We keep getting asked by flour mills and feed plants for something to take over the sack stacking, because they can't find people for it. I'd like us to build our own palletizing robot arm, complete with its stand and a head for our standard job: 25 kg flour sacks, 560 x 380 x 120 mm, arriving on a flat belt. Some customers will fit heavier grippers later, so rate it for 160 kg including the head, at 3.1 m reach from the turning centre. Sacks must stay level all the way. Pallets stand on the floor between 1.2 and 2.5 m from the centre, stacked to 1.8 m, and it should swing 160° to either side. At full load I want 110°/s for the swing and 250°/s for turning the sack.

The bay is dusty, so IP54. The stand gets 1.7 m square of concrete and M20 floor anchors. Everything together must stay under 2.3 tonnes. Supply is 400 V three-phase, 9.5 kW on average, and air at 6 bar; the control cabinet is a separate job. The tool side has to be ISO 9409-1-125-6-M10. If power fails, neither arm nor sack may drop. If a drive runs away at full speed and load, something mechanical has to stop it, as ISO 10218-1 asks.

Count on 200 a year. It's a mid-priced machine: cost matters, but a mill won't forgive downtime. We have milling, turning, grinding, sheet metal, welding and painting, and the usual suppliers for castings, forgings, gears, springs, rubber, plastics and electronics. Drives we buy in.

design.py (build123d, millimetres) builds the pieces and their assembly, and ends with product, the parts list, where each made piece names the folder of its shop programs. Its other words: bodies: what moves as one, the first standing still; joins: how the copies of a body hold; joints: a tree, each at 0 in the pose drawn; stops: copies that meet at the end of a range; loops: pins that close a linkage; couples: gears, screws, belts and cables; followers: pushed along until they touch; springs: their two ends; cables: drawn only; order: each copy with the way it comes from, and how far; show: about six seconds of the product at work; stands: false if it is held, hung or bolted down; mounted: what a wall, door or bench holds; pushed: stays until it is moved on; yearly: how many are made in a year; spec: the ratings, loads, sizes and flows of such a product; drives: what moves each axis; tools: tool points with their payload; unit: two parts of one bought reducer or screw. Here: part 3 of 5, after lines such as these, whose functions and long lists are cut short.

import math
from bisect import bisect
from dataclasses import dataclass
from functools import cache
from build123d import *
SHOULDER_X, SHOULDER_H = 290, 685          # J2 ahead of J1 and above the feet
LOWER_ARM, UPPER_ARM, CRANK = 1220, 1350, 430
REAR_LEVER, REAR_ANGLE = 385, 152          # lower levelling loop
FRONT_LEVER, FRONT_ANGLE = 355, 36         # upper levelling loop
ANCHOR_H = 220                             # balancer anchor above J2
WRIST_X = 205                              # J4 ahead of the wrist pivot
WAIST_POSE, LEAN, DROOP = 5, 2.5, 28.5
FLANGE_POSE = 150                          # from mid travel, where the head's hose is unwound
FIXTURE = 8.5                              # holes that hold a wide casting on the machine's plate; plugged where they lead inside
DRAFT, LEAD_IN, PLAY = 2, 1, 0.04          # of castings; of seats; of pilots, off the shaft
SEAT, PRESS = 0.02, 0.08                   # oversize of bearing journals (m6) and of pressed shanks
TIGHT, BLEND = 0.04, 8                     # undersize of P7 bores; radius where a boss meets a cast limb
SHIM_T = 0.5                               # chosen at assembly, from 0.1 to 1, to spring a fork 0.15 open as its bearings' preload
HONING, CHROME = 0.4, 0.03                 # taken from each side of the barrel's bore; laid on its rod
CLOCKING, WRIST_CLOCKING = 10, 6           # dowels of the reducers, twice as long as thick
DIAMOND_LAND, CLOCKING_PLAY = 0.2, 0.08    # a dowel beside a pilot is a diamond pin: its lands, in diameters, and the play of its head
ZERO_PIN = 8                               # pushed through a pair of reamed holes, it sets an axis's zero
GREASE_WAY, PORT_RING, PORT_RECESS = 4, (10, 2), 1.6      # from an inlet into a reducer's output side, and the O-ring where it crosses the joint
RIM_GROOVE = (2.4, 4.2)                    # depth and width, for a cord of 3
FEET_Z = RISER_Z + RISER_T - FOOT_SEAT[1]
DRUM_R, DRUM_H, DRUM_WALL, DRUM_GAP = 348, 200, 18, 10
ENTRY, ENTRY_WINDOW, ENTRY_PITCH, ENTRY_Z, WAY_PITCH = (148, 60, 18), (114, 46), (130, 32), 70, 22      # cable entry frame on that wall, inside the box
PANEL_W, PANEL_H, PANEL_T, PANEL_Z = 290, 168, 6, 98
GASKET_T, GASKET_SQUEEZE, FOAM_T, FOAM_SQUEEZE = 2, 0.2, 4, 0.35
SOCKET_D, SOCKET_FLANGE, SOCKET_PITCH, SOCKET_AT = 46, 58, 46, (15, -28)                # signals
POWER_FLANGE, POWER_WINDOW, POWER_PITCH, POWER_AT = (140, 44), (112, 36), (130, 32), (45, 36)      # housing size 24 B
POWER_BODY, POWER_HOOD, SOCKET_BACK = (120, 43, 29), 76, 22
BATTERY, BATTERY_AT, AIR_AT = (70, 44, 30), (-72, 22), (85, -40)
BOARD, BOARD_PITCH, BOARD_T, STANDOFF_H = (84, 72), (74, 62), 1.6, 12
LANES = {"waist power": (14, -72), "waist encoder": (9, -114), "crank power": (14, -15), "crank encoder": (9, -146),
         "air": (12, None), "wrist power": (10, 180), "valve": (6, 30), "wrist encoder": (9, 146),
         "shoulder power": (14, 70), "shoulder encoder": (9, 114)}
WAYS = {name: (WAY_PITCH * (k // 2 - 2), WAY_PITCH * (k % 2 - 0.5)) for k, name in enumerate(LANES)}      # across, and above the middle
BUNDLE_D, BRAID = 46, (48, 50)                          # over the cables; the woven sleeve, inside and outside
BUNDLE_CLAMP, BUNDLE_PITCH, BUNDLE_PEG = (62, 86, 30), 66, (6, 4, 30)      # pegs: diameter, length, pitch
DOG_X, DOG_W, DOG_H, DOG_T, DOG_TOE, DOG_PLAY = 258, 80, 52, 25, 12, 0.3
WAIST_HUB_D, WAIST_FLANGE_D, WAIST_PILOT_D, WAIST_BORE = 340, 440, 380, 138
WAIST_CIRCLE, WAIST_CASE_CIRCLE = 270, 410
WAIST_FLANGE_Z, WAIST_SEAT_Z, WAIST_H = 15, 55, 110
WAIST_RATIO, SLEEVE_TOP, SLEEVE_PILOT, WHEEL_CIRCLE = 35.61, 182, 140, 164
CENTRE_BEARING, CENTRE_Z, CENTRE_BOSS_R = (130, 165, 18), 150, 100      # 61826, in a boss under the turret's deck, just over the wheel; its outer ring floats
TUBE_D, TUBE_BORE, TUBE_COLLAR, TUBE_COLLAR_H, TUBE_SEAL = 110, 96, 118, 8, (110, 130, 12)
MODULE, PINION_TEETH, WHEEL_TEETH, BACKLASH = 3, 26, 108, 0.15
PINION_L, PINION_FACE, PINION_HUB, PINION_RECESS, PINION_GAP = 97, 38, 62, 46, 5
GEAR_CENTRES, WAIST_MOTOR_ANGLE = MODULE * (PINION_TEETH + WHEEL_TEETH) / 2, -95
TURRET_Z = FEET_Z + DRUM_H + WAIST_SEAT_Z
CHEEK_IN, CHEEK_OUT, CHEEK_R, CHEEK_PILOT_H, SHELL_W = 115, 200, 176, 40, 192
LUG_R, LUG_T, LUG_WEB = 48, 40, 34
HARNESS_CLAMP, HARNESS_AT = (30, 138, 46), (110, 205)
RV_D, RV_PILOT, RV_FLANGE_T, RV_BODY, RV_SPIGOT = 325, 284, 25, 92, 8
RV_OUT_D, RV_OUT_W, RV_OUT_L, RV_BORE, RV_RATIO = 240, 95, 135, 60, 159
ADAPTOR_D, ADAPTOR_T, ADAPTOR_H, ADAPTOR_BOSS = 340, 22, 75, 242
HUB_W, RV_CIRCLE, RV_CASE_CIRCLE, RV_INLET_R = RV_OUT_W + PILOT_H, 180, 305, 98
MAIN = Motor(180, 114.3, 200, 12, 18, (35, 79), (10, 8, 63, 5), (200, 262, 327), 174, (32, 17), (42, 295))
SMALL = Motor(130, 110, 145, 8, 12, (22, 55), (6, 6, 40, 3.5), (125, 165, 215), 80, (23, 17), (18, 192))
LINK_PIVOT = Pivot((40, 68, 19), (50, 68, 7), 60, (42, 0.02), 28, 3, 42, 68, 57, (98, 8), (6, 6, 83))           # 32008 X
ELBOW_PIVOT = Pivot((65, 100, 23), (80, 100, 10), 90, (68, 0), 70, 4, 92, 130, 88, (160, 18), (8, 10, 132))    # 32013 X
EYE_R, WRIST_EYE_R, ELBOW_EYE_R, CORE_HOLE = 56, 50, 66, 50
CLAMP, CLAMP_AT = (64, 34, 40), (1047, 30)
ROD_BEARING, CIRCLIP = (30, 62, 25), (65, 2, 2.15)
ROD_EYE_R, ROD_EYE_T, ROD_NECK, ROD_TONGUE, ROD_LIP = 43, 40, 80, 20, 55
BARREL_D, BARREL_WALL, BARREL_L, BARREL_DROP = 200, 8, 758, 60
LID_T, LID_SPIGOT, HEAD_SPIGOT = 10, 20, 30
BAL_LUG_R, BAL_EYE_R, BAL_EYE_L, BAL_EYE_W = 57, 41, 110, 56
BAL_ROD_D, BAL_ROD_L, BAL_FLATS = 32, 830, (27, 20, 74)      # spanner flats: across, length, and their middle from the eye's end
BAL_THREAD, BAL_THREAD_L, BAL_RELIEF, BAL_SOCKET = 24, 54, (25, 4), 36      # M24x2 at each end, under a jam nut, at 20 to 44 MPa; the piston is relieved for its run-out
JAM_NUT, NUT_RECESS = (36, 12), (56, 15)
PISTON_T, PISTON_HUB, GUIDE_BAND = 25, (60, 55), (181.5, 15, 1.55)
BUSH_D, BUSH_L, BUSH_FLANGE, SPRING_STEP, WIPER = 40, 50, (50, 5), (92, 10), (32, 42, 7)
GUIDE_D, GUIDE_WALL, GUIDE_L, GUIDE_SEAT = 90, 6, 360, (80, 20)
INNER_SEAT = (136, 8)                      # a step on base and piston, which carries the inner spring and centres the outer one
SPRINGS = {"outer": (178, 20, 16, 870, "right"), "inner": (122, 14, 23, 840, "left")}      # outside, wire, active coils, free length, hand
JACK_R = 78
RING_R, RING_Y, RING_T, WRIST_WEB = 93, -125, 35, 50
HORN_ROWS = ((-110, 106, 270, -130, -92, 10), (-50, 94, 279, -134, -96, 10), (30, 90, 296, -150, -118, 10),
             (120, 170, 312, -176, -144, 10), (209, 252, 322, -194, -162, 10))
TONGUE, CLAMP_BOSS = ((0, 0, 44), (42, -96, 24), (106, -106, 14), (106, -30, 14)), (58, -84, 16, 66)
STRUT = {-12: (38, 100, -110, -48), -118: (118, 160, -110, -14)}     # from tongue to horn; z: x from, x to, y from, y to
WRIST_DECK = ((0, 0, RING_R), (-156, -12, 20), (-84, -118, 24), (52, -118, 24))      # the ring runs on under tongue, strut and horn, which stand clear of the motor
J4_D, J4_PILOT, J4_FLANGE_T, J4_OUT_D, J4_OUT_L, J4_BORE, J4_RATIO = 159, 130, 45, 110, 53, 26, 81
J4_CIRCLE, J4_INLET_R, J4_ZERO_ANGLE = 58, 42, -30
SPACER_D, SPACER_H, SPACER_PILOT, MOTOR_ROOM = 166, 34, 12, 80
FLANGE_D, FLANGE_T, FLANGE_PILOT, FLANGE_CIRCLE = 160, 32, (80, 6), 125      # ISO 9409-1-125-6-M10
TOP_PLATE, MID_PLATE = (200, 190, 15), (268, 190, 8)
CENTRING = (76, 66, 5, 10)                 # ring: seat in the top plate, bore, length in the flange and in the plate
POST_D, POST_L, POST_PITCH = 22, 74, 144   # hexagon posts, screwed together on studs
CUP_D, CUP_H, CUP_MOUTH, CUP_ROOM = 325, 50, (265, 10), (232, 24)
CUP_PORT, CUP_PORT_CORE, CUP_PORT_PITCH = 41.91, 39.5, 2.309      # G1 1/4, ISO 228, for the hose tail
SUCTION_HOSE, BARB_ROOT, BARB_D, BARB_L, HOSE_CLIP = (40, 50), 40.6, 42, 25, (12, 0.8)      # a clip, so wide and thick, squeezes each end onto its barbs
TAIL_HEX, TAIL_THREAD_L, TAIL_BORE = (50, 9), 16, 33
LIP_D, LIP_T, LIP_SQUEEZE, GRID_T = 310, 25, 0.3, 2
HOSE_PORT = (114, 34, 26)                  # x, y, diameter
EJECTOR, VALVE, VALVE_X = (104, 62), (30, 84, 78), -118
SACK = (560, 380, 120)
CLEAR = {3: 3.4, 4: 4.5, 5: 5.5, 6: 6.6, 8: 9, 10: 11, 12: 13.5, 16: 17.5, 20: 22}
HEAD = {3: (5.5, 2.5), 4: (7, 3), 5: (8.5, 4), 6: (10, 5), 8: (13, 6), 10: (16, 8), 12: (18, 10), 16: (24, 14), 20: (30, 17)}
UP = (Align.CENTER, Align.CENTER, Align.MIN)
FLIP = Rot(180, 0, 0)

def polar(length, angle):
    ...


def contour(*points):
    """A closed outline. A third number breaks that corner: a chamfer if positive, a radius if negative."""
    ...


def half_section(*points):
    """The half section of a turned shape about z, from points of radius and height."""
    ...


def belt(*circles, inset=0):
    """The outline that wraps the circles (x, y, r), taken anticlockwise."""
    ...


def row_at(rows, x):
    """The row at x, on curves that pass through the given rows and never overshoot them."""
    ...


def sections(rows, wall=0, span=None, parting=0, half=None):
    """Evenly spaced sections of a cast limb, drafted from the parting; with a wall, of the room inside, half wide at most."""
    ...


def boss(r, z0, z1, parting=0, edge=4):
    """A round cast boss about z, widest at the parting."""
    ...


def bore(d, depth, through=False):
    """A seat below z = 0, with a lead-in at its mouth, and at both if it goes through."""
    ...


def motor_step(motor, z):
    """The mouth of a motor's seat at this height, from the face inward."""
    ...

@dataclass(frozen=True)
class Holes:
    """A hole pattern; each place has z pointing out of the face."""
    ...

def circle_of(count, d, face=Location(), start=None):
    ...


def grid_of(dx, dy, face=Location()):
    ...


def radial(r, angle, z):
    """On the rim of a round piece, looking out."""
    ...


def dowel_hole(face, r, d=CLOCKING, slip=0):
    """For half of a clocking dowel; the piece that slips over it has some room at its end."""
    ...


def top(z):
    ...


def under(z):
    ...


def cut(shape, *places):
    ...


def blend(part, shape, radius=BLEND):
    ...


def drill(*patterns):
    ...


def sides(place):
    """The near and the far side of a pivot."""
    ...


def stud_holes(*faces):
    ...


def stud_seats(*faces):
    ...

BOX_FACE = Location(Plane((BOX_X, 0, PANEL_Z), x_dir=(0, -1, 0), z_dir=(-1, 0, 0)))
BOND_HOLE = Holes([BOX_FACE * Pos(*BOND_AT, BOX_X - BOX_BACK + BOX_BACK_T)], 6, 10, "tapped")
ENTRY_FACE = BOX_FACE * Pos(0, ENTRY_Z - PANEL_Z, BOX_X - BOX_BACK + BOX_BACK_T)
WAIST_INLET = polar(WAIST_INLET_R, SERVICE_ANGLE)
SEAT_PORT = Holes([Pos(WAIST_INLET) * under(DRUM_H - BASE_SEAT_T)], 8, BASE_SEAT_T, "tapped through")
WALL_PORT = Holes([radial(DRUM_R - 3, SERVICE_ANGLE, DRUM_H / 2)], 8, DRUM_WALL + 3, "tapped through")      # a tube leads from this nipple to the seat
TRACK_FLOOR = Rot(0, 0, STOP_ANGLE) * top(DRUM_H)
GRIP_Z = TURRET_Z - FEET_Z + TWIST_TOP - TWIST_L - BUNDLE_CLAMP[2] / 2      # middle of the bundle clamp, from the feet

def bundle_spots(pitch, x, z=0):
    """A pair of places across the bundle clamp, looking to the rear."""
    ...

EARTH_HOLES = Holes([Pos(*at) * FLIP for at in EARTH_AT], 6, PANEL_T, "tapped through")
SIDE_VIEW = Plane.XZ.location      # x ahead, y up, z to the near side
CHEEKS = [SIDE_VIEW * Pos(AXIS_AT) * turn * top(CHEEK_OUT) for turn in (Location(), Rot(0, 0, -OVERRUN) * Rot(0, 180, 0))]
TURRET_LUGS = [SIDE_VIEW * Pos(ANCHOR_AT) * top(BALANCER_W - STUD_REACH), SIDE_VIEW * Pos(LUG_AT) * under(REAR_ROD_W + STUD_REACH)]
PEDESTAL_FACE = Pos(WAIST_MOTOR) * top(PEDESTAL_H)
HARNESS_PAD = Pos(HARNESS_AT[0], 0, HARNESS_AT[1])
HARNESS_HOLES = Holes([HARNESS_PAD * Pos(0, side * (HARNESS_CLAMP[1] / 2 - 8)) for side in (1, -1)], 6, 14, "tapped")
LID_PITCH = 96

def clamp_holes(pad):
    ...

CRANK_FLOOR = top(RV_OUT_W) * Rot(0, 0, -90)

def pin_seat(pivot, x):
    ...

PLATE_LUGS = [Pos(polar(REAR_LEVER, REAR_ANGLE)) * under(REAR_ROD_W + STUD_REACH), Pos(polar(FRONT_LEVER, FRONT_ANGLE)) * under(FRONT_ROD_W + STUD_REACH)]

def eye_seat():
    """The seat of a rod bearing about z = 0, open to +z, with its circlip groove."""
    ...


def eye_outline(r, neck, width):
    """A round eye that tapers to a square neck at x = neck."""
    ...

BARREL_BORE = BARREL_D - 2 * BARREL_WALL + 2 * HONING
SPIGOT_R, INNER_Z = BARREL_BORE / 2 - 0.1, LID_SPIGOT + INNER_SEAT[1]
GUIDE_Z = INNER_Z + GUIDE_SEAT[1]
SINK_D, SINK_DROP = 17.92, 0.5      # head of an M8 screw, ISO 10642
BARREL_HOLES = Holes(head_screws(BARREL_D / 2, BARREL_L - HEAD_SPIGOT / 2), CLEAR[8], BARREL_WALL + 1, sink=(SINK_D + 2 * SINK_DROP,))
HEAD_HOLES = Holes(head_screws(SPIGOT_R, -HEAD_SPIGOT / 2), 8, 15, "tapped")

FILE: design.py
LUG_OUTLINE, BAL_EYE_SOCKET = (BAL_LUG_R, BARREL_DROP - LID_T, 2 * BAL_LUG_R + 4), Pos(BAL_EYE_L, 0) * Rot(0, 90, 0)
BAL_EYE_HOLE = Holes([BAL_EYE_SOCKET], BAL_THREAD, BAL_SOCKET + 6, "tapped")
NUT_Z, ROD_SHOULDER_Z = PISTON_T - NUT_RECESS[1], PISTON_T - 1 - BAL_THREAD_L      # in the piston
PISTON_HOLE = Holes([top(NUT_Z)], BAL_THREAD, NUT_Z - ROD_SHOULDER_Z - BAL_RELIEF[1], "tapped through")
BREATHER = Holes([Pos(0, 63.5, -LID_T) * FLIP], 4.5, LID_T + INNER_Z)
BUSH_INLET = Holes([Pos(0, -31, -LID_T) * FLIP], 8, 10, "tapped", way=LID_T + GUIDE_Z + 1)      # fills the well round the rod, over the bush
PISTON_VENTS = Holes(circle_of(4, 76, top(PISTON_T)), 10, PISTON_T + INNER_SEAT[1] + SPRING_STEP[1])
# Two M12 x 60 bolts here, ahead of the lug and behind it, hold the springs while the balancer is fitted or changed
JACK_HOLES = Holes(circle_of(2, 2 * JACK_R, top(LID_T), 90), 12, LID_T + HEAD_SPIGOT, "tapped through")


def make_barrel():
    """Of cold-drawn cylinder tube, honed."""
    r = BARREL_BORE / 2
    with BuildPart() as p:
        revolve(half_section((r, 0), (BARREL_D / 2, 0), (BARREL_D / 2, BARREL_L), (r, BARREL_L)), Axis.Z)
        drill(BARREL_HOLES)
    return p.part


def make_barrel_base():
    seat, lip = GUIDE_SEAT[0] / 2 + PRESS / 2, WIPER[2] - LID_T
    with BuildPart() as p:
        revolve(half_section((BUSH_D / 2, lip), (WIPER[1] / 2, lip), (WIPER[1] / 2, -LID_T, LEAD_IN), (BARREL_D / 2, -LID_T, 3), (BARREL_D / 2, 0), (SPIGOT_R, 0),
                             (SPIGOT_R, LID_SPIGOT, LEAD_IN), (INNER_SEAT[0] / 2, LID_SPIGOT), (INNER_SEAT[0] / 2, INNER_Z, LEAD_IN), (seat, INNER_Z),
                             (seat, GUIDE_Z, LEAD_IN), (BUSH_D / 2, GUIDE_Z, LEAD_IN)), Axis.Z)
        drill(BREATHER, BUSH_INLET)
    return p.part


def make_spring_guide():
    """Keeps the inner spring from buckling; it ends 52 short of the piston at full stroke, and 20 short with the buffer crushed."""
    inside, seat = GUIDE_D / 2 - GUIDE_WALL, GUIDE_SEAT[0] / 2
    with BuildPart() as p:
        revolve(half_section((seat, 0, LEAD_IN), (GUIDE_D / 2, 0), (GUIDE_D / 2, GUIDE_L, 3), (inside, GUIDE_L), (inside, GUIDE_SEAT[1] + 2), (seat, GUIDE_SEAT[1] + 2)), Axis.Z)
    return p.part


def make_barrel_head():
    with BuildPart() as p:
        revolve(half_section((0, -HEAD_SPIGOT), (SPIGOT_R, -HEAD_SPIGOT, LEAD_IN), (SPIGOT_R, 0), (BARREL_D / 2, 0), (BARREL_D / 2, LID_T, 3), (0, LID_T)), Axis.Z)
        drill(HEAD_HOLES, JACK_HOLES)
    return p.part


def make_balancer_lug():
    with BuildPart() as p:
        extrude(eye_outline(*LUG_OUTLINE), ROD_EYE_T / 2, both=True)
        eye_seat()
    return p.part


def make_balancer_eye():
    with BuildPart() as p:
        extrude(eye_outline(BAL_EYE_R, BAL_EYE_L, BAL_EYE_W), ROD_EYE_T / 2, both=True)
        eye_seat()
        drill(BAL_EYE_HOLE)
    return p.part

def make_balancer_rod():
    """Of quenched and tempered bar, with rolled threads; ground and hard-chromed."""
    across, length, z = BAL_FLATS
    end = [(0, 0), (BAL_THREAD / 2, 0, 1.5), (BAL_THREAD / 2, BAL_THREAD_L), (BAL_ROD_D / 2 - PLAY / 2 - CHROME, BAL_THREAD_L, LEAD_IN / 2)]
    with BuildPart() as p:
        revolve(half_section(*end, *((x, BAL_ROD_L - z, *edge) for x, z, *edge in end[::-1])), Axis.Z)
        with Locations(radial(across / 2, 0, z), radial(across / 2, 180, z)):
            Box(length, BAL_ROD_D, BAL_ROD_D, align=UP, mode=Mode.SUBTRACT)
    return p.part


@cache
def piston_blank():
    """z = 0 on the outer spring's seat; the hub points to -z, and is screwed tight against the rod's shoulder."""
    r, inside, hub, groove = BARREL_BORE / 2 - 0.7, BAL_ROD_D / 2, PISTON_HUB[0] / 2, (PISTON_T - GUIDE_BAND[1]) / 2
    seat, step, core = -INNER_SEAT[1], -INNER_SEAT[1] - SPRING_STEP[1], PISTON_HOLE.drill / 2
    with BuildPart() as p:
        revolve(half_section((inside, -PISTON_HUB[1], LEAD_IN), (hub, -PISTON_HUB[1], LEAD_IN), (hub, step, -3), (SPRING_STEP[0] / 2, step, 2), (SPRING_STEP[0] / 2, seat),
                             (INNER_SEAT[0] / 2, seat, LEAD_IN), (INNER_SEAT[0] / 2, 0), (r, 0, LEAD_IN), (r, groove), (GUIDE_BAND[0] / 2, groove),
                             (GUIDE_BAND[0] / 2, PISTON_T - groove), (r, PISTON_T - groove), (r, PISTON_T, LEAD_IN), (NUT_RECESS[0] / 2, PISTON_T, LEAD_IN),
                             (NUT_RECESS[0] / 2, NUT_Z), (core, NUT_Z), (core, NUT_Z - PISTON_HOLE.depth), (BAL_RELIEF[0] / 2, NUT_Z - PISTON_HOLE.depth),
                             (BAL_RELIEF[0] / 2, ROD_SHOULDER_Z), (inside, ROD_SHOULDER_Z)), Axis.Z)
    return p.part


def make_piston():
    with BuildPart() as p:
        add(piston_blank())
        drill(PISTON_HOLE, PISTON_VENTS)
    return p.part


def make_rod_bush():
    """z = 0 under the flange. Pressing in and the rod's chrome take half of the play."""
    inside, r = BAL_ROD_D / 2 + 0.1, BUSH_D / 2 + PRESS / 2
    with BuildPart() as p:
        revolve(half_section((inside, BUSH_FLANGE[1] - BUSH_L, 0.5), (r, BUSH_FLANGE[1] - BUSH_L, LEAD_IN), (r, 0), (BUSH_FLANGE[0] / 2, 0),
                             (BUSH_FLANGE[0] / 2, BUSH_FLANGE[1], 0.5), (inside, BUSH_FLANGE[1], LEAD_IN)), Axis.Z)
    return p.part


def fitted_length(which):
    return PISTON_Z - BARREL_Z - LID_SPIGOT - 2 * INNER_SEAT[1] * (which == "inner")


def make_spring(which):
    outside, wire, *_ = SPRINGS[which]
    with BuildPart() as p:
        with BuildSketch():
            Circle(outside / 2)
            Circle(outside / 2 - wire, mode=Mode.SUBTRACT)
        extrude(amount=fitted_length(which))
    return p.part


# ================================================================ wrist and suction head

RING_UNDER, RING_TOP = Pos(WRIST_X, RING_Y) * Rot(90, 0, 0), Pos(WRIST_X, RING_Y + RING_T) * Rot(-90, 0, 0)
HORN_LUG = PLATE_LUGS[1]
WRIST_PAD = Pos(*CLAMP_BOSS[:2], CLAMP_BOSS[3]) * Rot(0, 0, 90)
RING_HOLES = Holes(circle_of(16, SMALL.circle, RING_UNDER), 6, 14, "tapped")
RING_MOTOR_HOLES = Holes(circle_of(4, SMALL.circle, RING_TOP), SMALL.screw, 18, "tapped")
HORN_HOLES = stud_holes(HORN_LUG)
WRIST_FIXTURE = Holes([Pos(x, y, row_at(HORN_ROWS, y)[4] + 4) for x, y in ((185, -40), (255, -20), (140, 40), (265, 115))], FIXTURE, 48)
SPACER_HOLES = Holes(circle_of(4, SMALL.circle, top(SPACER_H)), CLEAR[8], SPACER_H)
SPACER_PORT = Holes([radial(SPACER_D / 2, 0, SPACER_H / 2)], 8, (SPACER_D - SMALL.pilot) / 2 + 1, "tapped through")     # grease outlet
RING_DOWEL = dowel_hole(RING_UNDER, SMALL.circle / 2, WRIST_CLOCKING)
FLANGE_SINK = 13      # keeps the screws' heads under the floor of the pilot
FLANGE_SCREW_HOLES = Holes(circle_of(6, J4_CIRCLE, under(FLANGE_PILOT[1])), CLEAR[12], FLANGE_T - FLANGE_PILOT[1], sink=(19, FLANGE_SINK))
FLANGE_HOLES = Holes(circle_of(6, FLANGE_CIRCLE, FLIP), 10, 18, "tapped")
FLANGE_DOWEL = dowel_hole(FLIP, FLANGE_CIRCLE / 2)
FLANGE_CLOCKING = dowel_hole(top(FLANGE_T), J4_INLET_R, WRIST_CLOCKING)
FLANGE_INLET = Holes([radial(FLANGE_D / 2, 180, FLANGE_T / 2)], 8, 14, "tapped", way=FLANGE_D / 2 - J4_INLET_R + GREASE_WAY / 2)
FLANGE_WAY = Holes([Pos(-J4_INLET_R, 0, FLANGE_T)], GREASE_WAY, FLANGE_T / 2 - 2)
# At mid travel these two stand one over the other, and a gauge with two pins bridges them.
RING_ZERO = Holes([RING_TOP * radial(RING_R, J4_ZERO_ANGLE, -10)], ZERO_PIN, ZERO_PIN, "dowel")
FLANGE_ZERO = Holes([radial(FLANGE_D / 2, J4_ZERO_ANGLE + FLANGE_POSE, FLANGE_T / 2)], ZERO_PIN, ZERO_PIN, "dowel")
TOP_PLATE_HOLES = Holes(circle_of(6, FLANGE_CIRCLE, top(TOP_PLATE[2])) + grid_of(POST_PITCH, POST_PITCH, top(TOP_PLATE[2])), CLEAR[10], TOP_PLATE[2])
TOP_PLATE_DOWEL = Holes([Pos(FLANGE_CIRCLE / 2, 0, TOP_PLATE[2])], CLOCKING, TOP_PLATE[2], "reamed")
POST_HOLES = [Holes([end], 10, 29, "tapped") for end in (top(POST_L), FLIP)]
CUP_HOLES = Holes(grid_of(POST_PITCH, POST_PITCH, top(CUP_H)), 10, 16, "tapped")
GRID_HOLES = Holes(circle_of(4, (CUP_MOUTH[0] + CUP_ROOM[0]) / 2, under(CUP_MOUTH[1]), 0), 5, 12, "tapped")
SWITCH_HOLE = Holes([Pos(100, 0, CUP_H)], 10, CUP_H - CUP_ROOM[1], "tapped through")
EJECTOR_SPOTS, VALVE_SPOTS = circle_of(4, 84, start=0), [Pos(VALVE_X, y) for y in (-30, 30)]


def bar_sections(rows):
    return [top(z) * Face(contour((x0, y0, -8), (x1, y0, -8), (x1, y1, -8), (x0, y1, -8))) for z, (x0, x1, y0, y1) in rows.items()]


@cache
def wrist_skin():
    with BuildPart() as tongue:
        extrude(belt(*TONGUE), WRIST_WEB / 2, dir=(0, 0, 1), taper=DRAFT)
        fillet(tongue.edges().group_by(Axis.Z)[-1], 6)
        mirror(about=Plane.XY)
    with BuildPart() as p:
        extrude(RING_UNDER * belt(*WRIST_DECK), RING_T, dir=(0, 1, 0))
        blend(p, loft([Rot(0, 0, 90) * mirror(face, Plane.XZ, mode=Mode.PRIVATE) for face in sections(HORN_ROWS)], mode=Mode.PRIVATE), 0.75 * BLEND)
        blend(p, tongue.part, 0.75 * BLEND)
        blend(p, loft(bar_sections(STRUT), mode=Mode.PRIVATE), BLEND / 2)
        with Locations(HORN_LUG):
            add(boss(LUG_R, -LUG_T, 0, -LUG_T, 2))
        add(boss(WRIST_EYE_R, -LINK_PIVOT.eye, LINK_PIVOT.eye))
        with BuildSketch():
            with Locations(CLAMP_BOSS[:2]):
                SlotCenterToCenter(CLAMP[0] - 20, 2 * CLAMP_BOSS[2], rotation=90)
        extrude(amount=CLAMP_BOSS[3], taper=DRAFT)
    return p.part


def make_wrist():
    with BuildPart() as p:
        add(wrist_skin())
        cut(Solid.make_cylinder(SPACER_D / 2 + 1, MOTOR_ROOM), RING_TOP)
        cut(bore(J4_PILOT, RING_T, True), RING_UNDER)
        stud_seats(HORN_LUG)
        pin_seat(LINK_PIVOT, 0)
        drill(RING_HOLES, RING_MOTOR_HOLES, RING_DOWEL, RING_ZERO, HORN_HOLES, clamp_holes(WRIST_PAD), WRIST_FIXTURE)
    return p.part


@cache
def spacer_blank():
    pilot = J4_PILOT / 2 - 1.5 * PLAY
    with BuildPart() as p:
        revolve(half_section((SMALL.pilot / 2, -SPACER_PILOT, LEAD_IN), (pilot, -SPACER_PILOT, LEAD_IN), (pilot, 0), (SPACER_D / 2, 0, 0.5),
                             (SPACER_D / 2, SPACER_H, LEAD_IN), *motor_step(SMALL, SPACER_H)), Axis.Z)
        rim_groove(J4_PILOT, -SPACER_PILOT / 2)
    return p.part


def make_wrist_adaptor():
    with BuildPart() as p:
        add(spacer_blank())
        drill(SPACER_HOLES, SPACER_PORT)
    return p.part


def make_tool_flange():
    with BuildPart() as p:
        revolve(half_section((0, FLANGE_PILOT[1]), (FLANGE_PILOT[0] / 2, FLANGE_PILOT[1]), (FLANGE_PILOT[0] / 2, 0, LEAD_IN), (FLANGE_D / 2, 0, LEAD_IN),
                             (FLANGE_D / 2, FLANGE_T + 4, LEAD_IN), (J4_OUT_D / 2, FLANGE_T + 4, LEAD_IN), (J4_OUT_D / 2, FLANGE_T), (0, FLANGE_T)), Axis.Z)
        drill(FLANGE_SCREW_HOLES, FLANGE_HOLES, FLANGE_DOWEL, FLANGE_CLOCKING, FLANGE_INLET, FLANGE_WAY, FLANGE_ZERO)
    return p.part


def make_top_plate():
    with BuildPart() as p:
        with BuildSketch():
            RectangleRounded(*TOP_PLATE[:2], 15)
        extrude(amount=TOP_PLATE[2])
        cut(bore(CENTRING[0], TOP_PLATE[2]), top(TOP_PLATE[2]))
        drill(TOP_PLATE_HOLES, TOP_PLATE_DOWEL)
    return p.part


def make_centring_ring():
    """z = 0 on the tool face; its spigot fits the flange's pilot."""
    (seat, inside, high, low), r = CENTRING, FLANGE_PILOT[0] / 2 - PLAY / 2
    with BuildPart() as p:
        revolve(half_section((inside / 2, -low), (seat / 2 + PRESS / 2, -low, LEAD_IN), (seat / 2 + PRESS / 2, 0), (r, 0), (r, high, LEAD_IN), (inside / 2, high)), Axis.Z)
    return p.part


def make_middle_plate():
    with BuildPart() as p:
        with BuildSketch():
            RectangleRounded(*MID_PLATE[:2], 10)
            Circle(SUCTION_HOSE[1] / 2 + 2, mode=Mode.SUBTRACT)
            with GridLocations(POST_PITCH, POST_PITCH, 2, 2):
                Circle(CLEAR[10] / 2, mode=Mode.SUBTRACT)
            with Locations(*EJECTOR_SPOTS, *VALVE_SPOTS):
                Circle(CLEAR[6] / 2, mode=Mode.SUBTRACT)
            with Locations(HOSE_PORT[:2]):
                Circle(HOSE_PORT[2] / 2, mode=Mode.SUBTRACT)
        extrude(amount=MID_PLATE[2])
    return p.part


def make_post():
    with BuildPart() as p:
        with BuildSketch():
            RegularPolygon(POST_D / 2, 6, major_radius=False)
        extrude(amount=POST_L)
        drill(*POST_HOLES)
    return p.part


@cache
def cup_blank():
    port = CUP_PORT_CORE / 2
    with BuildPart() as p:
        revolve(half_section((CUP_MOUTH[0] / 2, 0, LEAD_IN), (CUP_D / 2, 0, -6), (CUP_D / 2, CUP_H, -16), (port, CUP_H, 1.5), (port, CUP_ROOM[1]),
                             (CUP_ROOM[0] / 2, CUP_ROOM[1], -4), (CUP_ROOM[0] / 2, CUP_MOUTH[1]), (CUP_MOUTH[0] / 2, CUP_MOUTH[1])), Axis.Z)
    return p.part


def make_suction_cup():
    with BuildPart() as p:
        add(cup_blank())
        Cylinder(CUP_PORT / 2, CUP_H, align=UP, mode=Mode.SUBTRACT)
        drill(CUP_HOLES, GRID_HOLES, SWITCH_HOLE)
    return p.part


def make_suction_grid():
    """Keeps the sack out of the cup."""
    with BuildPart() as p:
        with BuildSketch():
            Circle(CUP_MOUTH[0] / 2 - 1)
            for count, r in ((6, 28), (12, 60), (18, 92)):
                with PolarLocations(r, count):
                    Circle(10, mode=Mode.SUBTRACT)
            with PolarLocations((CUP_MOUTH[0] + CUP_ROOM[0]) / 4, 4):
                Circle(CLEAR[5] / 2, mode=Mode.SUBTRACT)
        extrude(amount=GRID_T)
    return p.part


def make_suction_lip():
    with BuildPart() as p:
        with BuildSketch():
            Circle(LIP_D / 2)
            Circle(CUP_MOUTH[0] / 2, mode=Mode.SUBTRACT)
        extrude(amount=LIP_T)
    return p.part


# ================================================================ bought parts

def make_screw(d, length):
    head, key = HEAD[d]
    with BuildPart() as p:
        revolve(half_section((0, -length), (d / 2, -length, 0.6), (d / 2, 0), (head / 2, 0), (head / 2, d, 0.1 * d), (0, d)), Axis.Z)
        with BuildSketch(Plane.XY.offset(d)):
            RegularPolygon(key / 2, 6, major_radius=False)
        extrude(amount=-0.55 * d, mode=Mode.SUBTRACT)
    return p.part


def make_bolt(length):
    """M20, ISO 4017."""
    with BuildPart() as p:
        with BuildSketch():
            RegularPolygon(15, 6, major_radius=False)
        extrude(amount=12.5)
        revolve(half_section((0, -length), (10, -length, 0.6), (10, 0), (0, 0)), Axis.Z)
    return p.part


def make_sunk_screw(length):
    with BuildPart() as p:
        revolve(half_section((0, -length), (4, -length, 0.6), (4, 4 - SINK_D / 2), (SINK_D / 2, 0), (0, 0)), Axis.Z)
        with BuildSketch():
            RegularPolygon(2.5, 6, major_radius=False)
        extrude(amount=-3.5, mode=Mode.SUBTRACT)
    return p.part


def make_turned(*points):
    with BuildPart() as p:
        revolve(half_section(*points), Axis.Z)
    return p.part


def make_ring(inside, outside, width):
    return make_turned((inside / 2, 0), (outside / 2, 0), (outside / 2, width), (inside / 2, width))


def make_set_screw(d, length):
    with BuildPart() as p:
        revolve(half_section((0, -length), (d / 2, -length, 0.6), (d / 2, 0), (0, 0)), Axis.Z)
        with BuildSketch():
            RegularPolygon(d / 4, 6, major_radius=False)
        extrude(amount=-d / 2, mode=Mode.SUBTRACT)
    return p.part


def make_shim(pivot):
    return make_ring(pivot.abutment, pivot.bearing[1] - 0.2, SHIM_T)


def make_grommet(hole, wall, *ways):
    """z = 0 on the wall's outer face; each way is x, y and a diameter."""
    r = hole / 2
    with BuildPart() as p:
        revolve(half_section((0, -wall - 3), (r, -wall - 3), (r + 1.5, -wall), (r, -wall), (r, 0), (r + 4, 0), (r + 4, 3, 1), (0, 3)), Axis.Z)
        drill(*(Holes([Pos(x, y, 3)], d, wall + 6) for x, y, d in ways))
    return p.part


def make_dowel(d, length):
    return make_turned((0, 0), (d / 2, 0, d / 10), (d / 2, length, d / 10), (0, length))


def make_diamond_pin(d, play):
    """z = 0 under its head, which bears only on two lands, at +y and -y."""
    r, land, edge = d / 2, DIAMOND_LAND * d / 2, d / 10
    with BuildPart() as p:
        revolve(half_section((0, 0), (r - play / 2, 0), (r - play / 2, d, edge), (0, d)), Axis.Z)
        extrude(Face(contour((r - edge, 0), (land, r), (-land, r), (edge - r, 0), (-land, -r), (land, -r))), d, dir=(0, 0, 1), mode=Mode.INTERSECT)
        revolve(half_section((0, -d), (r + SEAT / 2, -d, edge), (r + SEAT / 2, 0), (0, 0)), Axis.Z)
    return p.part


def make_jam_nut():
    """ISO 8675."""
    with BuildPart() as p:
        with BuildSketch():
            RegularPolygon(JAM_NUT[0] / 2, 6, major_radius=False)
            Circle(BAL_THREAD / 2, mode=Mode.SUBTRACT)
        extrude(amount=JAM_NUT[1])
    return p.part


def make_o_ring(inside, cord):
    with BuildPart() as p:
        Torus((inside + cord) / 2, cord / 2)
    return p.part


def make_lip_seal(inside, outside, width):
    r, rim = inside / 2, outside / 2
    return make_turned((r + 2, 0), (rim, 0), (rim, width), (rim - 2, width), (rim - 2, 2), (r + 4, 2), (r + 3, width - 1), (r - 0.3, width - 2))


def make_wiper():
    r, rim, width = WIPER[0] / 2, WIPER[1] / 2, WIPER[2]
    return make_turned((r + 1, 0), (rim, 0), (rim, width), (r + 2, width), (r + 0.7, width + 2), (r - 0.3, width + 2))


def make_race(size, outer, taper=0, inset=0):
    """One ring of a rolling bearing, the inner one with its rollers; the track is tapered, or else crowned. The outer ring is narrower by the inset on each side."""
    inside, outside, width = size
    track = (inside + 2 * outside) / 6 + 0.1 * outer
    path = [(track - 1, inset), (track + 1.5, width / 3), (track + 1.5, 2 * width / 3), (track - 1, width - inset)]
    if taper:
        path = [(track + taper, taper), (track - taper, width - 1), (track - taper, width)]
    if outer:
        return make_turned((outside / 2, taper + inset, 0.5), (outside / 2, width - inset, 0.5), *path[::-1])
    if taper:
        path = [(track + taper, 0), *path[:2], (inside / 2 + 4, width - 1), (inside / 2 + 4, width)]
    if inset:
        path = [(track - 4, 0), *path, (track - 4, width)]
    return make_turned((inside / 2, 0, 0.5), *path, (inside / 2, width, 0.5))


def make_circlip():
    """DIN 472, 62 x 2."""
    with BuildPart() as p:
        with BuildSketch():
            Circle(CIRCLIP[0] / 2)
            with Locations((1, 0)):
                Circle(CIRCLIP[0] / 2 - 4.5, mode=Mode.SUBTRACT)
            with Locations((CIRCLIP[0] / 2, 0)):
                Rectangle(20, 14, mode=Mode.SUBTRACT)
        extrude(amount=CIRCLIP[1])
    return p.part


def make_eye_bolt():
    """DIN 580, M16."""
    with BuildPart() as p:
        revolve(half_section((0, -27), (8, -27, 0.6), (8, 0), (17.5, 0), (14, 12), (0, 12)), Axis.Z)
        with Locations(Pos(0, 0, 31) * Rot(90, 0, 0)):
            Torus(23.5, 6)
    return p.part


def make_nipple():
    with BuildPart() as p:
        with BuildSketch():
            RegularPolygon(4.5, 6, major_radius=False)
        extrude(amount=4)
        revolve(half_section((0, -7), (4, -7, 0.6), (4, 0), (2.2, 0), (2.2, 8), (3.2, 10), (2.4, 13), (0, 13)), Axis.Z)
    return p.part


FITTING_L = 18


def make_fitting():
    with BuildPart() as p:
        with BuildSketch():
            RegularPolygon(6, 6, major_radius=False)
        extrude(amount=FITTING_L - 6)
        revolve(half_section((0, -7), (4, -7, 0.6), (4, 0), (4.5, 0), (4.5, FITTING_L, 0.5), (0, FITTING_L)), Axis.Z)
        Cylinder(GREASE_WAY / 2, 2 * FITTING_L, mode=Mode.SUBTRACT)
    return p.part


def make_cup_plug():
    """DIN 443; z = 0 at its rim."""
    r = CORE_HOLE / 2 + 0.02
    return make_turned((0, -8), (r, -8, -2), (r, 0), (r - 1.5, 0), (r - 1.5, -6.5), (0, -6.5))


def make_blanking_plug(hole):
    """z = 0 on its face; two barbs hold it."""
    r = hole / 2
    return make_turned((0, -8), (r - 0.5, -8), (r + 0.3, -5.5), (r - 0.5, -5.5), (r + 0.3, -3), (r - 0.5, -3), (r, -2), (r, 0), (0, 0))


def motor_outline(motor, across):
    """A motor's square section, fluted at the corners for its screws."""
    with BuildSketch() as outline:
        Rectangle(across, across)
        with PolarLocations(motor.circle / 2 + 20, 4, 45):
            SlotCenterToCenter(40, HEAD[motor.screw][0] + 6, mode=Mode.SUBTRACT)
    return outline.sketch


def make_stator(motor):
    with BuildPart() as p:
        with BuildSketch():
            Rectangle(motor.frame, motor.frame)
            Circle(motor.circle * 0.58, mode=Mode.INTERSECT)
            with PolarLocations(motor.circle / 2, 4, 45):
                Circle(CLEAR[motor.screw] / 2, mode=Mode.SUBTRACT)
        extrude(amount=motor.flange_t)
        extrude(motor_outline(motor, motor.frame - 6).moved(top(motor.flange_t)), motor.ends[0] - motor.flange_t)
        Cylinder(motor.pilot / 2 - PLAY / 2, 4, align=(Align.CENTER, Align.CENTER, Align.MAX))
        journal, room = motor.shaft[0] / 2 + 4.1, motor.frame * 0.3 + 1
        revolve(half_section((0, -4), (journal, -4), (journal, 30), (room, 30), (room, motor.ends[0] - 20), (journal, motor.ends[0] - 20),
                             (journal, motor.ends[0]), (0, motor.ends[0])), Axis.Z, mode=Mode.SUBTRACT)
    return p.part


def key_place(motor):
    return Pos(motor.shaft[0] / 2 - motor.key[3], 0, -motor.shaft[1] + 4 + motor.key[2] / 2) * Rot(0, 90, 0)


def make_key(motor):
    with BuildPart() as p:
        with BuildSketch():
            SlotOverall(motor.key[2], motor.key[0])
        extrude(amount=motor.key[1])
    return p.part


def shaft_hole(motor):
    return Holes([under(-motor.shaft[1])], motor.screw, 2.4 * motor.screw, "tapped")


def make_rotor(motor):
    r, journal, pack = motor.shaft[0] / 2, motor.shaft[0] / 2 + 4, motor.frame * 0.3
    with BuildPart() as p:
        revolve(half_section((0, -motor.shaft[1]), (r, -motor.shaft[1], 1), (r, -PINION_GAP), (journal, -PINION_GAP), (journal, 31), (pack, 31),
                             (pack, motor.ends[0] - 21), (journal, motor.ends[0] - 21), (journal, motor.ends[1] - 2), (6, motor.ends[1] - 2),
                             (6, motor.ends[1] + 15), (0, motor.ends[1] + 15)), Axis.Z)
        cut(make_key(motor), key_place(motor))
        drill(shaft_hole(motor))
    return p.part


def make_brake(motor):
    with BuildPart() as p:
        extrude(motor_outline(motor, motor.frame - 6).moved(top(motor.ends[0])), motor.ends[1] - motor.ends[0])
        chamfer(p.edges().group_by(Axis.Z)[0].filter_by(GeomType.LINE).group_by(SortBy.LENGTH)[-1], 1)
        Cylinder(motor.shaft[0] / 2 + 4.1, 2 * motor.ends[1], mode=Mode.SUBTRACT)
    return p.part


def sockets(motor):
    """Power with brake, and encoder."""
    return [Pos(side * motor.plug_at[0], -motor.cap / 2, motor.plug_at[1]) * Rot(90, 0, 0) for side in (1, -1)]


def socket_threads(motor):
    return [thread for d, place in zip(motor.plugs, sockets(motor)) for thread in female(d, PLUG_PITCH[d], [place], 16)]


LID_HOLES = Holes(grid_of(LID_PITCH, LID_PITCH, top(MAIN.ends[2])), 5, 12, "tapped")


def make_encoder(motor):
    with BuildPart() as p:
        extrude(motor_outline(motor, motor.cap).moved(top(motor.ends[1])), motor.ends[2] - motor.ends[1])
        Cylinder(6.1, 2 * motor.ends[1] + 34, mode=Mode.SUBTRACT)
        for d, place in zip(motor.plugs, sockets(motor)):
            cut(Solid.make_cylinder(d / 2, 16, Plane.XY.offset(-16)), place)
        if motor is MAIN:
            drill(LID_HOLES)
    return p.part


PLUG_L, ANGLE_PLUG = 2.2, (26, 48)      # in threads; height and reach
PLUG_PITCH = {32: 1.5, 23: 1, 17: 1}


def make_plug(d):
    r = d / 2
    return make_turned((0, -14), (r, -14, 1), (r, 0), (r + 1.5, 0), (r + 1.5, 2.8 * r, 1), (0.75 * r, 3.2 * r), (0.75 * r, 2 * PLUG_L * r, 1), (0, 2 * PLUG_L * r))


def make_angle_plug(d):
    r, (high, reach) = d / 2, ANGLE_PLUG
    with BuildPart() as p:
        revolve(half_section((0, -14), (r, -14, 1), (r, 0), (r + 1.5, 0), (r + 1.5, high + r + 1, -5), (0, high + r + 1)), Axis.Z)
        with Locations(Pos(0, 0, high) * Rot(0, -90, 0)):
            Cylinder(r - 1.5, reach, align=UP)
    return p.part


def face_groove(d, z):
    """For an O-ring of 4 mm cord, in a face that looks down."""
    cut(make_ring(d + 0.4, d + 11, 3.1), top(z))


def rim_groove(d, z):
    """For an O-ring of 3 mm cord, in a pilot of this diameter."""
    depth, width = RIM_GROOVE
    cut(make_ring(d - 2 * depth, d + 1, width), top(z - width / 2))


def grease_way(face, depth):
    """From an inlet into a reducer's output, with a recess for the O-ring of the joint."""
    drill(Holes([face], GREASE_WAY, depth, sink=(PORT_RING[0] + 2 * PORT_RING[1], PORT_RECESS)))


def main_bearing(r, z):
    """The track on which a reducer's output runs in its case, from low to high."""
    return [(r, z - 9), (r + 4, z - 5), (r + 4, z + 5), (r, z + 9)]


WAIST_HUB_HOLES = Holes(circle_of(16, WAIST_CIRCLE, FLIP), 16, 30, "tapped")
WAIST_CASE_HOLES = Holes(circle_of(24, WAIST_CASE_CIRCLE, under(WAIST_FLANGE_Z)), CLEAR[12], WAIST_SEAT_Z - WAIST_FLANGE_Z, sink=(20, 13))
SLEEVE_HOLES = Holes(circle_of(8, WHEEL_CIRCLE, top(SLEEVE_TOP)), 8, 16, "tapped through")
RV_CASE_HOLES = Holes(circle_of(24, RV_CASE_CIRCLE, top(RV_FLANGE_T)), CLEAR[12], RV_FLANGE_T)
RV_OUT_HOLES = Holes(circle_of(12, RV_CIRCLE, top(RV_OUT_L)), CLEAR[16], RV_OUT_L, sink=(26, 17))
J4_CASE_HOLES = Holes(circle_of(16, SMALL.circle, under(-J4_FLANGE_T)), CLEAR[6], J4_FLANGE_T, sink=(11, 7))
J4_OUT_HOLES = Holes(circle_of(6, J4_CIRCLE, under(-J4_OUT_L)), 12, 22, "tapped")
WAIST_FACE_RING, RV_FACE_RING = 180, 206


def make_waist_hub():
    with BuildPart() as p:
        revolve(half_section((TUBE_D / 2 + 0.1, 0), (WAIST_HUB_D / 2 - PLAY, 0, 1), *main_bearing(WAIST_HUB_D / 2 - PLAY, WAIST_SEAT_Z),
                             (WAIST_HUB_D / 2 - PLAY, WAIST_H - 4), (WAIST_BORE / 2, WAIST_H - 4),
                             (WAIST_BORE / 2, 36), (WAIST_BORE / 2 + 6, 36), (WAIST_BORE / 2 + 6, 20), (TUBE_D / 2 + 0.1, 20)), Axis.Z)
        face_groove(WAIST_FACE_RING, 0)
        cut(make_ring(TUBE_D - 1, TUBE_D + 4.7, 4.2), top(8 - 2.1))
        drill(WAIST_HUB_HOLES, dowel_hole(FLIP, WAIST_CIRCLE / 2, slip=1))
        grease_way(Pos(WAIST_INLET) * FLIP, 21)
    return p.part


def make_waist_case():
    inside, pilot = WAIST_HUB_D / 2 + 0.05, WAIST_PILOT_D / 2 - PLAY
    with BuildPart() as p:
        revolve(half_section((inside, WAIST_FLANGE_Z), (WAIST_FLANGE_D / 2, WAIST_FLANGE_Z, 1), (WAIST_FLANGE_D / 2, WAIST_SEAT_Z, 1), (pilot, WAIST_SEAT_Z),
                             (pilot, WAIST_H, 1), (inside, WAIST_H), *main_bearing(inside, WAIST_SEAT_Z)[::-1]), Axis.Z)
        rim_groove(WAIST_PILOT_D, WAIST_SEAT_Z + 12)
        drill(WAIST_CASE_HOLES, dowel_hole(top(WAIST_SEAT_Z), WAIST_CASE_CIRCLE / 2, slip=1))
    return p.part


def make_waist_sleeve():
    inside, r, pilot = TUBE_D / 2 + 4, WAIST_BORE / 2 - 0.1, SLEEVE_PILOT / 2 - PLAY / 2
    journal, shoulder = CENTRE_BEARING[0] / 2 + SEAT / 2, WAIST_SEAT_Z + CENTRE_Z
    with BuildPart() as p:
        revolve(half_section((inside, 20.1), (r + 6, 20.1), (r + 6, 35.9), (r, 35.9), (r, SLEEVE_TOP - 16), (90, SLEEVE_TOP - 16), (90, SLEEVE_TOP), (pilot, SLEEVE_TOP),
                             (pilot, shoulder, 1), (journal, shoulder), (journal, shoulder + CENTRE_BEARING[2], 1), (inside, shoulder + CENTRE_BEARING[2])), Axis.Z)
        drill(SLEEVE_HOLES)
    return p.part


def make_arm_case():
    """z = 0 on the cheek."""
    inside, pilot, end = RV_OUT_D / 2 + 0.05, RV_PILOT / 2 - PLAY, RV_FLANGE_T + RV_SPIGOT
    with BuildPart() as p:
        revolve(half_section((inside, -RV_BODY), (pilot, -RV_BODY, 1), (pilot, 0), (RV_D / 2, 0, 1), (RV_D / 2, RV_FLANGE_T, 1), (pilot, RV_FLANGE_T),
                             (pilot, end, 0.5), (inside, end), *main_bearing(inside, RV_OUT_W + RV_OUT_L / 2 - CHEEK_OUT)[::-1]), Axis.Z)
        rim_groove(RV_PILOT, RV_FLANGE_T + RV_SPIGOT / 2)
        drill(RV_CASE_HOLES, dowel_hole(FLIP, RV_CASE_CIRCLE / 2, slip=1))
    return p.part


def make_arm_output():
    """z = 0 on the hub that it drives."""
    with BuildPart() as p:
        revolve(half_section((RV_BORE / 2, 0), (RV_OUT_D / 2 - PLAY, 0, 1), *main_bearing(RV_OUT_D / 2 - PLAY, RV_OUT_L / 2),
                             (RV_OUT_D / 2 - PLAY, RV_OUT_L, 1), (RV_BORE / 2, RV_OUT_L)), Axis.Z)
        face_groove(RV_FACE_RING + 4, 0)
        drill(RV_OUT_HOLES, dowel_hole(FLIP, RV_CIRCLE / 2, slip=1), Holes([Pos(0, -RV_INLET_R, RV_OUT_L)], GREASE_WAY, RV_OUT_L))
    return p.part


INPUT_WEB = 15


def input_screw(motor):
    return under(-motor.shaft[1] - INPUT_WEB)


def make_input_shaft(motor, d, length):
    """A reducer's input gear, keyed and screwed to the motor's shaft; z = 0 on the motor's flange face."""
    r, floor = motor.shaft[0] / 2 + 0.01, -motor.shaft[1]
    with BuildPart() as p:
        revolve(half_section((0, -length), (d[1] / 2 - 0.1, -length, 1), (d[1] / 2 - 0.1, floor - 4), (d[0] / 2, floor - 4), (d[0] / 2, -PINION_GAP - 1),
                             (r, -PINION_GAP - 1, 1), (r, floor), (0, floor)), Axis.Z)
        with Locations((0, 0, floor)):
            Box(r + motor.key[1] - motor.key[3] + 0.3, motor.key[0], -floor, align=(Align.MIN, Align.CENTER, Align.MIN), mode=Mode.SUBTRACT)
        drill(Holes([under(-length)], CLEAR[motor.screw], length + floor, sink=(HEAD[motor.screw][0] + 2, length + floor - INPUT_WEB)))
    return p.part


def make_wrist_case():
    """z = 0 under the wrist's ring."""
    inside, pilot = J4_OUT_D / 2 + 0.05, J4_PILOT / 2 - PLAY / 2
    with BuildPart() as p:
        revolve(half_section((inside, -J4_FLANGE_T), (J4_D / 2, -J4_FLANGE_T, 1), (J4_D / 2, 0, 1), (pilot, 0), (pilot, 12, 1), (inside, 12),
                             *main_bearing(inside, -J4_FLANGE_T / 2)[::-1]), Axis.Z)
        rim_groove(J4_PILOT, 6)
        drill(J4_CASE_HOLES, dowel_hole(Location(), SMALL.circle / 2, WRIST_CLOCKING, 1))
    return p.part


def make_wrist_output():
    r = J4_OUT_D / 2 - PLAY / 2
    with BuildPart() as p:
        revolve(half_section((0, -J4_OUT_L), (r, -J4_OUT_L, 1), *main_bearing(r, -J4_FLANGE_T / 2), (r, 8, 1),
                             (J4_BORE / 2, 8), (J4_BORE / 2, -30), (0, -30)), Axis.Z)
        drill(J4_OUT_HOLES, dowel_hole(under(-J4_OUT_L), J4_INLET_R, WRIST_CLOCKING, 1))
        grease_way(Pos(-J4_INLET_R, 0) * under(-J4_OUT_L), J4_OUT_L + 8)
    return p.part


CLAMP_WAYS = ((-8, 12, 6), (8, 12, 9), (-8, 28, 12), (8, 28, 10))      # across, height, and the diameter that it grips


def make_clamp():
    with BuildPart() as p:
        Box(*CLAMP, align=UP)
        chamfer(p.edges().filter_by(Axis.Z), 5)
        with BuildSketch(Plane.XZ):
            for across, height, d in CLAMP_WAYS:
                with Locations((across, height)):
                    Circle(d / 2)
        extrude(amount=CLAMP[1], both=True, mode=Mode.SUBTRACT)
        drill(Holes(clamp_holes(top(CLAMP[2])).places, CLEAR[6], CLAMP[2], sink=(11, 8)))
    return p.part


def ten_ways(face, depth):
    return [Holes([face * Pos(*WAYS[name])], d, depth) for name, (d, _) in LANES.items()]


def make_entry_frame():
    """Split; its rubber inserts seal the box and grip each cable."""
    with BuildPart() as p:
        Box(*ENTRY, align=UP)
        fillet(p.edges().filter_by(Axis.Z), 4)
        drill(*ten_ways(Rot(0, 180, 0), ENTRY[2]), Holes(grid_of(*ENTRY_PITCH, top(ENTRY[2])), CLEAR[5], ENTRY[2]))
    return p.part


HARNESS_SCREWS = Holes([HARNESS_PAD.inverse() * p * top(HARNESS_CLAMP[2]) for p in HARNESS_HOLES.places], CLEAR[6], HARNESS_CLAMP[2], sink=(11, 8))
HARNESS_FACE = Location(Plane((HARNESS_CLAMP[0] / 2, 0, HARNESS_CLAMP[2] / 2), x_dir=(0, 1, 0), z_dir=(1, 0, 0)))


def make_harness_clamp():
    with BuildPart() as p:
        Box(*HARNESS_CLAMP, align=UP)
        chamfer(p.edges().filter_by(Axis.Z), 4)
        drill(*ten_ways(HARNESS_FACE, HARNESS_CLAMP[0]), HARNESS_SCREWS)
    return p.part


BUNDLE_SCREWS = Holes(bundle_spots(BUNDLE_PITCH, -BUNDLE_CLAMP[0] / 2), CLEAR[6], BUNDLE_CLAMP[0])


def lane(name):
    """A cable's place in the round bundle."""
    d, angle = LANES[name]
    return Vector() if angle is None else polar((BUNDLE_D - d) / 2, angle)

def make_bundle_clamp():
    """Split; its rubber insert grips each cable, and the sleeve's end is squeezed between insert and body"""
    high = BUNDLE_CLAMP[2]
    with BuildPart() as p:
        Box(*BUNDLE_CLAMP)
        chamfer(p.edges().filter_by(Axis.Z), 2)
        with Locations(*bundle_spots(BUNDLE_PEG[2], BUNDLE_CLAMP[0] / 2 + BUNDLE_PEG[1])):
            add(make_dowel(BUNDLE_PEG[0], 2 * BUNDLE_PEG[1]))
        cut(make_ring(*BRAID, high / 2))
        drill(*(Holes([Pos(lane(name)) * top(high / 2)], d, high) for name, (d, _) in LANES.items()), BUNDLE_SCREWS)
    return p.part


def make_power_socket():
    """z = 0 on the connector plate."""
    with BuildPart() as p:
        with BuildSketch():
            RectangleRounded(*POWER_FLANGE, 3)
            with GridLocations(*POWER_PITCH, 2, 2):
                Circle(CLEAR[4] / 2, mode=Mode.SUBTRACT)
        extrude(amount=4)
        with BuildSketch():
            RectangleRounded(*POWER_BODY[:2], 5)
        extrude(amount=POWER_BODY[2])
        with BuildSketch():
            RectangleRounded(POWER_WINDOW[0] - 2, POWER_WINDOW[1] - 2, 3)
        extrude(amount=-SOCKET_BACK)
    return p.part


def make_power_plug():
    """z = 0 on its socket; the cable leaves by a gland on top."""
    with BuildPart() as p:
        with BuildSketch():
            RectangleRounded(*POWER_BODY[:2], 5)
        extrude(amount=POWER_HOOD - 24)
        chamfer(p.edges().group_by(Axis.Z)[-1], 2)
        Cylinder(19, POWER_HOOD, align=UP)
    return p.part


def make_socket():
    """z = 0 on the connector plate."""
    with BuildPart() as p:
        with BuildSketch():
            RectangleRounded(SOCKET_FLANGE, SOCKET_FLANGE, 5)
            with GridLocations(SOCKET_PITCH, SOCKET_PITCH, 2, 2):
                Circle(CLEAR[4] / 2, mode=Mode.SUBTRACT)
        extrude(amount=4)
        revolve(half_section((0, -SOCKET_BACK), (SOCKET_D / 2, -SOCKET_BACK), (SOCKET_D / 2, 0), (22, 0), (22, 22, 1), (0, 22)), Axis.Z)
    return p.part


CABLE_PLUG_L, AIR_INLET_L = 75, (24, 28)


def make_cable_plug():
    return make_turned((22, 7), (26, 7, 1), (26, 32, 1), (21, 34), (21, 56), (16, 60), (16, CABLE_PLUG_L, 1), (0, CABLE_PLUG_L), (0, 22), (22, 22))


def make_air_inlet():
    return make_turned((4, -AIR_INLET_L[0]), (10, -AIR_INLET_L[0], 1), (10, 0), (13, 0), (13, 8), (10, 8), (10, AIR_INLET_L[1], 1), (4, AIR_INLET_L[1]))


def make_battery_box():
    with BuildPart() as p:
        Box(*BATTERY, align=UP)
        fillet(p.edges().filter_by(Axis.Z), 5)
        with BuildSketch():
            SlotOverall(BATTERY[1] + 24, 12, rotation=90)
            with GridLocations(0, BATTERY[1] + 12, 1, 2):
                Circle(CLEAR[4] / 2, mode=Mode.SUBTRACT)
        extrude(amount=4)
    return p.part


LUG_STRIP, LUG_MOUTH = 1, (26, 0, 4)


def make_earth_lug():
    with BuildPart() as p:
        with BuildSketch():
            add(belt((0, 0, 6), (15, 0, 3)))
            Circle(3.2, mode=Mode.SUBTRACT)
        extrude(amount=LUG_STRIP)
        with Locations(Pos(LUG_MOUTH) * Rot(0, -90, 0)):
            Cylinder(3.5, 13, align=UP)
    return p.part


STANDOFF_HOLE = Holes([top(STANDOFF_H)], 3, 7, "tapped")


def make_standoff():
    with BuildPart() as p:
        with BuildSketch():
            RegularPolygon(2.75, 6, major_radius=False)
        extrude(amount=STANDOFF_H)
        Cylinder(1.5, PANEL_T, align=(Align.CENTER, Align.CENTER, Align.MAX))
        drill(STANDOFF_HOLE)
    return p.part


EJECTOR_HOLES = Holes([p * FLIP for p in EJECTOR_SPOTS], 6, 12, "tapped")
VALVE_HOLES = Holes([Pos(0, p.position.Y) * FLIP for p in VALVE_SPOTS], 6, 12, "tapped")
HOSE_L = POST_L - TAIL_HEX[1] - 3


def barbs(z, way):
    """The outside of a hose's spigot, from its root at z to its tip."""
    r, crest = BARB_ROOT / 2, BARB_D / 2
    return [(r, z), *((x, z + way * BARB_L * k / 4) for k in (1, 2, 3) for x in (r, crest)), (r - LEAD_IN, z + way * BARB_L), (TAIL_BORE / 2, z + way * BARB_L)]


def make_ejector():
    """Draws through its neck and blows out at the top."""
    r, high = EJECTOR[0] / 2, EJECTOR[1]
    with BuildPart() as p:
        revolve(half_section(*barbs(-MID_PLATE[2], -1)[::-1], (BARB_D / 2, 0), (r, 0), (r, high, 3), (30, high), (12, 20)), Axis.Z)
        drill(EJECTOR_HOLES)
    return p.part


def make_hose_tail():
    """z = 0 under its hexagon."""
    with BuildPart() as p:
        with BuildSketch():
            RegularPolygon(TAIL_HEX[0] / 2, 6, major_radius=False)
            Circle(TAIL_BORE / 2, mode=Mode.SUBTRACT)
        extrude(amount=TAIL_HEX[1])
        revolve(half_section((TAIL_BORE / 2, -TAIL_THREAD_L), (CUP_PORT / 2, -TAIL_THREAD_L, 1.5), (CUP_PORT / 2, 0), *barbs(TAIL_HEX[1], 1)), Axis.Z)
    return p.part


def make_hose_clip():
    """DIN 3017, drawn tight: its band sinks 0.4 into the hose."""
    r, (wide, thick) = SUCTION_HOSE[1] / 2 - 0.4, HOSE_CLIP
    with BuildPart() as p:
        Cylinder(r + thick, wide)
        with Locations(Pos(r + 5, 0) * Rot(90, 0, 0)):
            Box(10, wide + 2, 20)
            Cylinder(3.5, 18, align=UP)
        Cylinder(r, wide + 2, mode=Mode.SUBTRACT)
    return p.part


def make_valve():
    with BuildPart() as p:
        Box(*VALVE, align=UP)
        chamfer(p.edges().filter_by(Axis.Z), 3)
        drill(VALVE_HOLES)
    return p.part


def make_vacuum_switch():
    return make_turned((0, -10), (5, -10, 0.6), (5, 0), (11, 0), (11, 34, 2), (5, 34), (5, 42), (0, 42))


def make_sack():
    with BuildPart() as p:
        Box(*SACK, align=(Align.CENTER, Align.CENTER, Align.MAX))
        fillet(p.edges(), 42)
    return p.part


# ================================================================ places

WAIST = Rot(0, 0, WAIST_POSE)
SIDE = WAIST * SIDE_VIEW
ARM_ANGLE, CRANK_ANGLE = 90 - LEAN, 180 - DROOP
SHOULDER = Vector(SHOULDER_X, FEET_Z + SHOULDER_H)
ELBOW = SHOULDER + polar(LOWER_ARM, ARM_ANGLE)
WRIST = ELBOW + polar(UPPER_ARM, -DROOP)
CRANK_PIN = SHOULDER + polar(CRANK, CRANK_ANGLE)
REAR_FOOT, REAR_HEAD = (p + polar(REAR_LEVER, REAR_ANGLE) for p in (SHOULDER, ELBOW))
FRONT_HEAD, FRONT_FOOT = (p + polar(FRONT_LEVER, FRONT_ANGLE) for p in (ELBOW, WRIST))
ANCHOR = SHOULDER + Vector(0, ANCHOR_H)
BALANCER_L = (ELBOW - ANCHOR).length
BARREL_Z = BALANCER_L - BARREL_DROP - BARREL_L
BAL_ROD_Z = BAL_EYE_L - BAL_SOCKET
PISTON_Z = BAL_ROD_Z + BAL_ROD_L - BAL_THREAD_L - ROD_SHOULDER_Z


def at(point, angle=0, w=0):
    return SIDE * Pos(point.X, point.Y, w) * Rot(0, 0, angle)


BASE, TURRET = top(FEET_Z), WAIST * top(TURRET_Z)
PANEL = BASE * BOX_FACE * top(GASKET_T * (1 - GASKET_SQUEEZE))
PANEL_OUT = PANEL * top(PANEL_T)
ENTRY_PLACE = BASE * ENTRY_FACE * top(FOAM_T * (1 - FOAM_SQUEEZE))
BUNDLE_GRIP = BASE * top(GRIP_Z)
EARTHS = EARTH_HOLES.seats(PANEL) + BOND_HOLE.seats(BASE)
BOARD_PLACE = PANEL * Pos(*BATTERY_AT) * FLIP * top(STANDOFF_H)
HUB, CASE = BASE * top(DRUM_H), WAIST * top(FEET_Z + DRUM_H)
SLEEVE = CASE * Rot(0, 0, WAIST_MOTOR_ANGLE + 180 / WHEEL_TEETH)        # a gap of the wheel faces the pinion
LOWER, CRANK_PLACE, UPPER = at(SHOULDER, ARM_ANGLE), at(SHOULDER, CRANK_ANGLE), at(ELBOW, -DROOP)
LINK, PLATE, HAND = at(CRANK_PIN, ARM_ANGLE), at(ELBOW), at(WRIST)
CHEEK_PLACES = [TURRET * cheek for cheek in CHEEKS]                       # near: J3, far: J2
OUTPUTS = [CRANK_PLACE * CRANK_FLOOR, LOWER * under(-RV_OUT_W)]
FLANGES = [cheek * top(RV_FLANGE_T) for cheek in CHEEK_PLACES]
MOTORS = [*(flange * top(ADAPTOR_H) for flange in FLANGES), TURRET * PEDESTAL_FACE]
ROTORS = [*MOTORS[:2], MOTORS[2] * Rot(0, 0, WAIST_MOTOR_ANGLE + 180)]
ANGLE_PLUGS = [MOTORS[2] * p * Rot(0, 0, 15) for p in sockets(MAIN)]
DOG, POWER = BASE * TRACK_FLOOR * Pos(DOG_X, 0, DOG_H / 2 + DOG_PLAY / 2) * SIDE_VIEW, PANEL_OUT * Pos(*POWER_AT)
FITTINGS = SEAT_PORT.seats(BASE) + [BASE * WALL_PORT.places[0] * under(-DRUM_WALL - 2)]
PINION = ROTORS[2] * under(-PINION_GAP)
LINK_PINS = [LINK, LINK * Pos(LOWER_ARM, 0), UPPER * Pos(UPPER_ARM, 0)]   # crank, tail, wrist
LINK_SIDES = [side for pin in LINK_PINS for side in sides(pin)]
ELBOW_SIDES = sides(LOWER * Pos(LOWER_ARM, 0))
TRUNNIONS = [side * top(ELBOW_PIVOT.fork) for side in ELBOW_SIDES]
STUDS = [*(TURRET * lug for lug in TURRET_LUGS), *(PLATE * lug for lug in PLATE_LUGS), HAND * HORN_LUG]
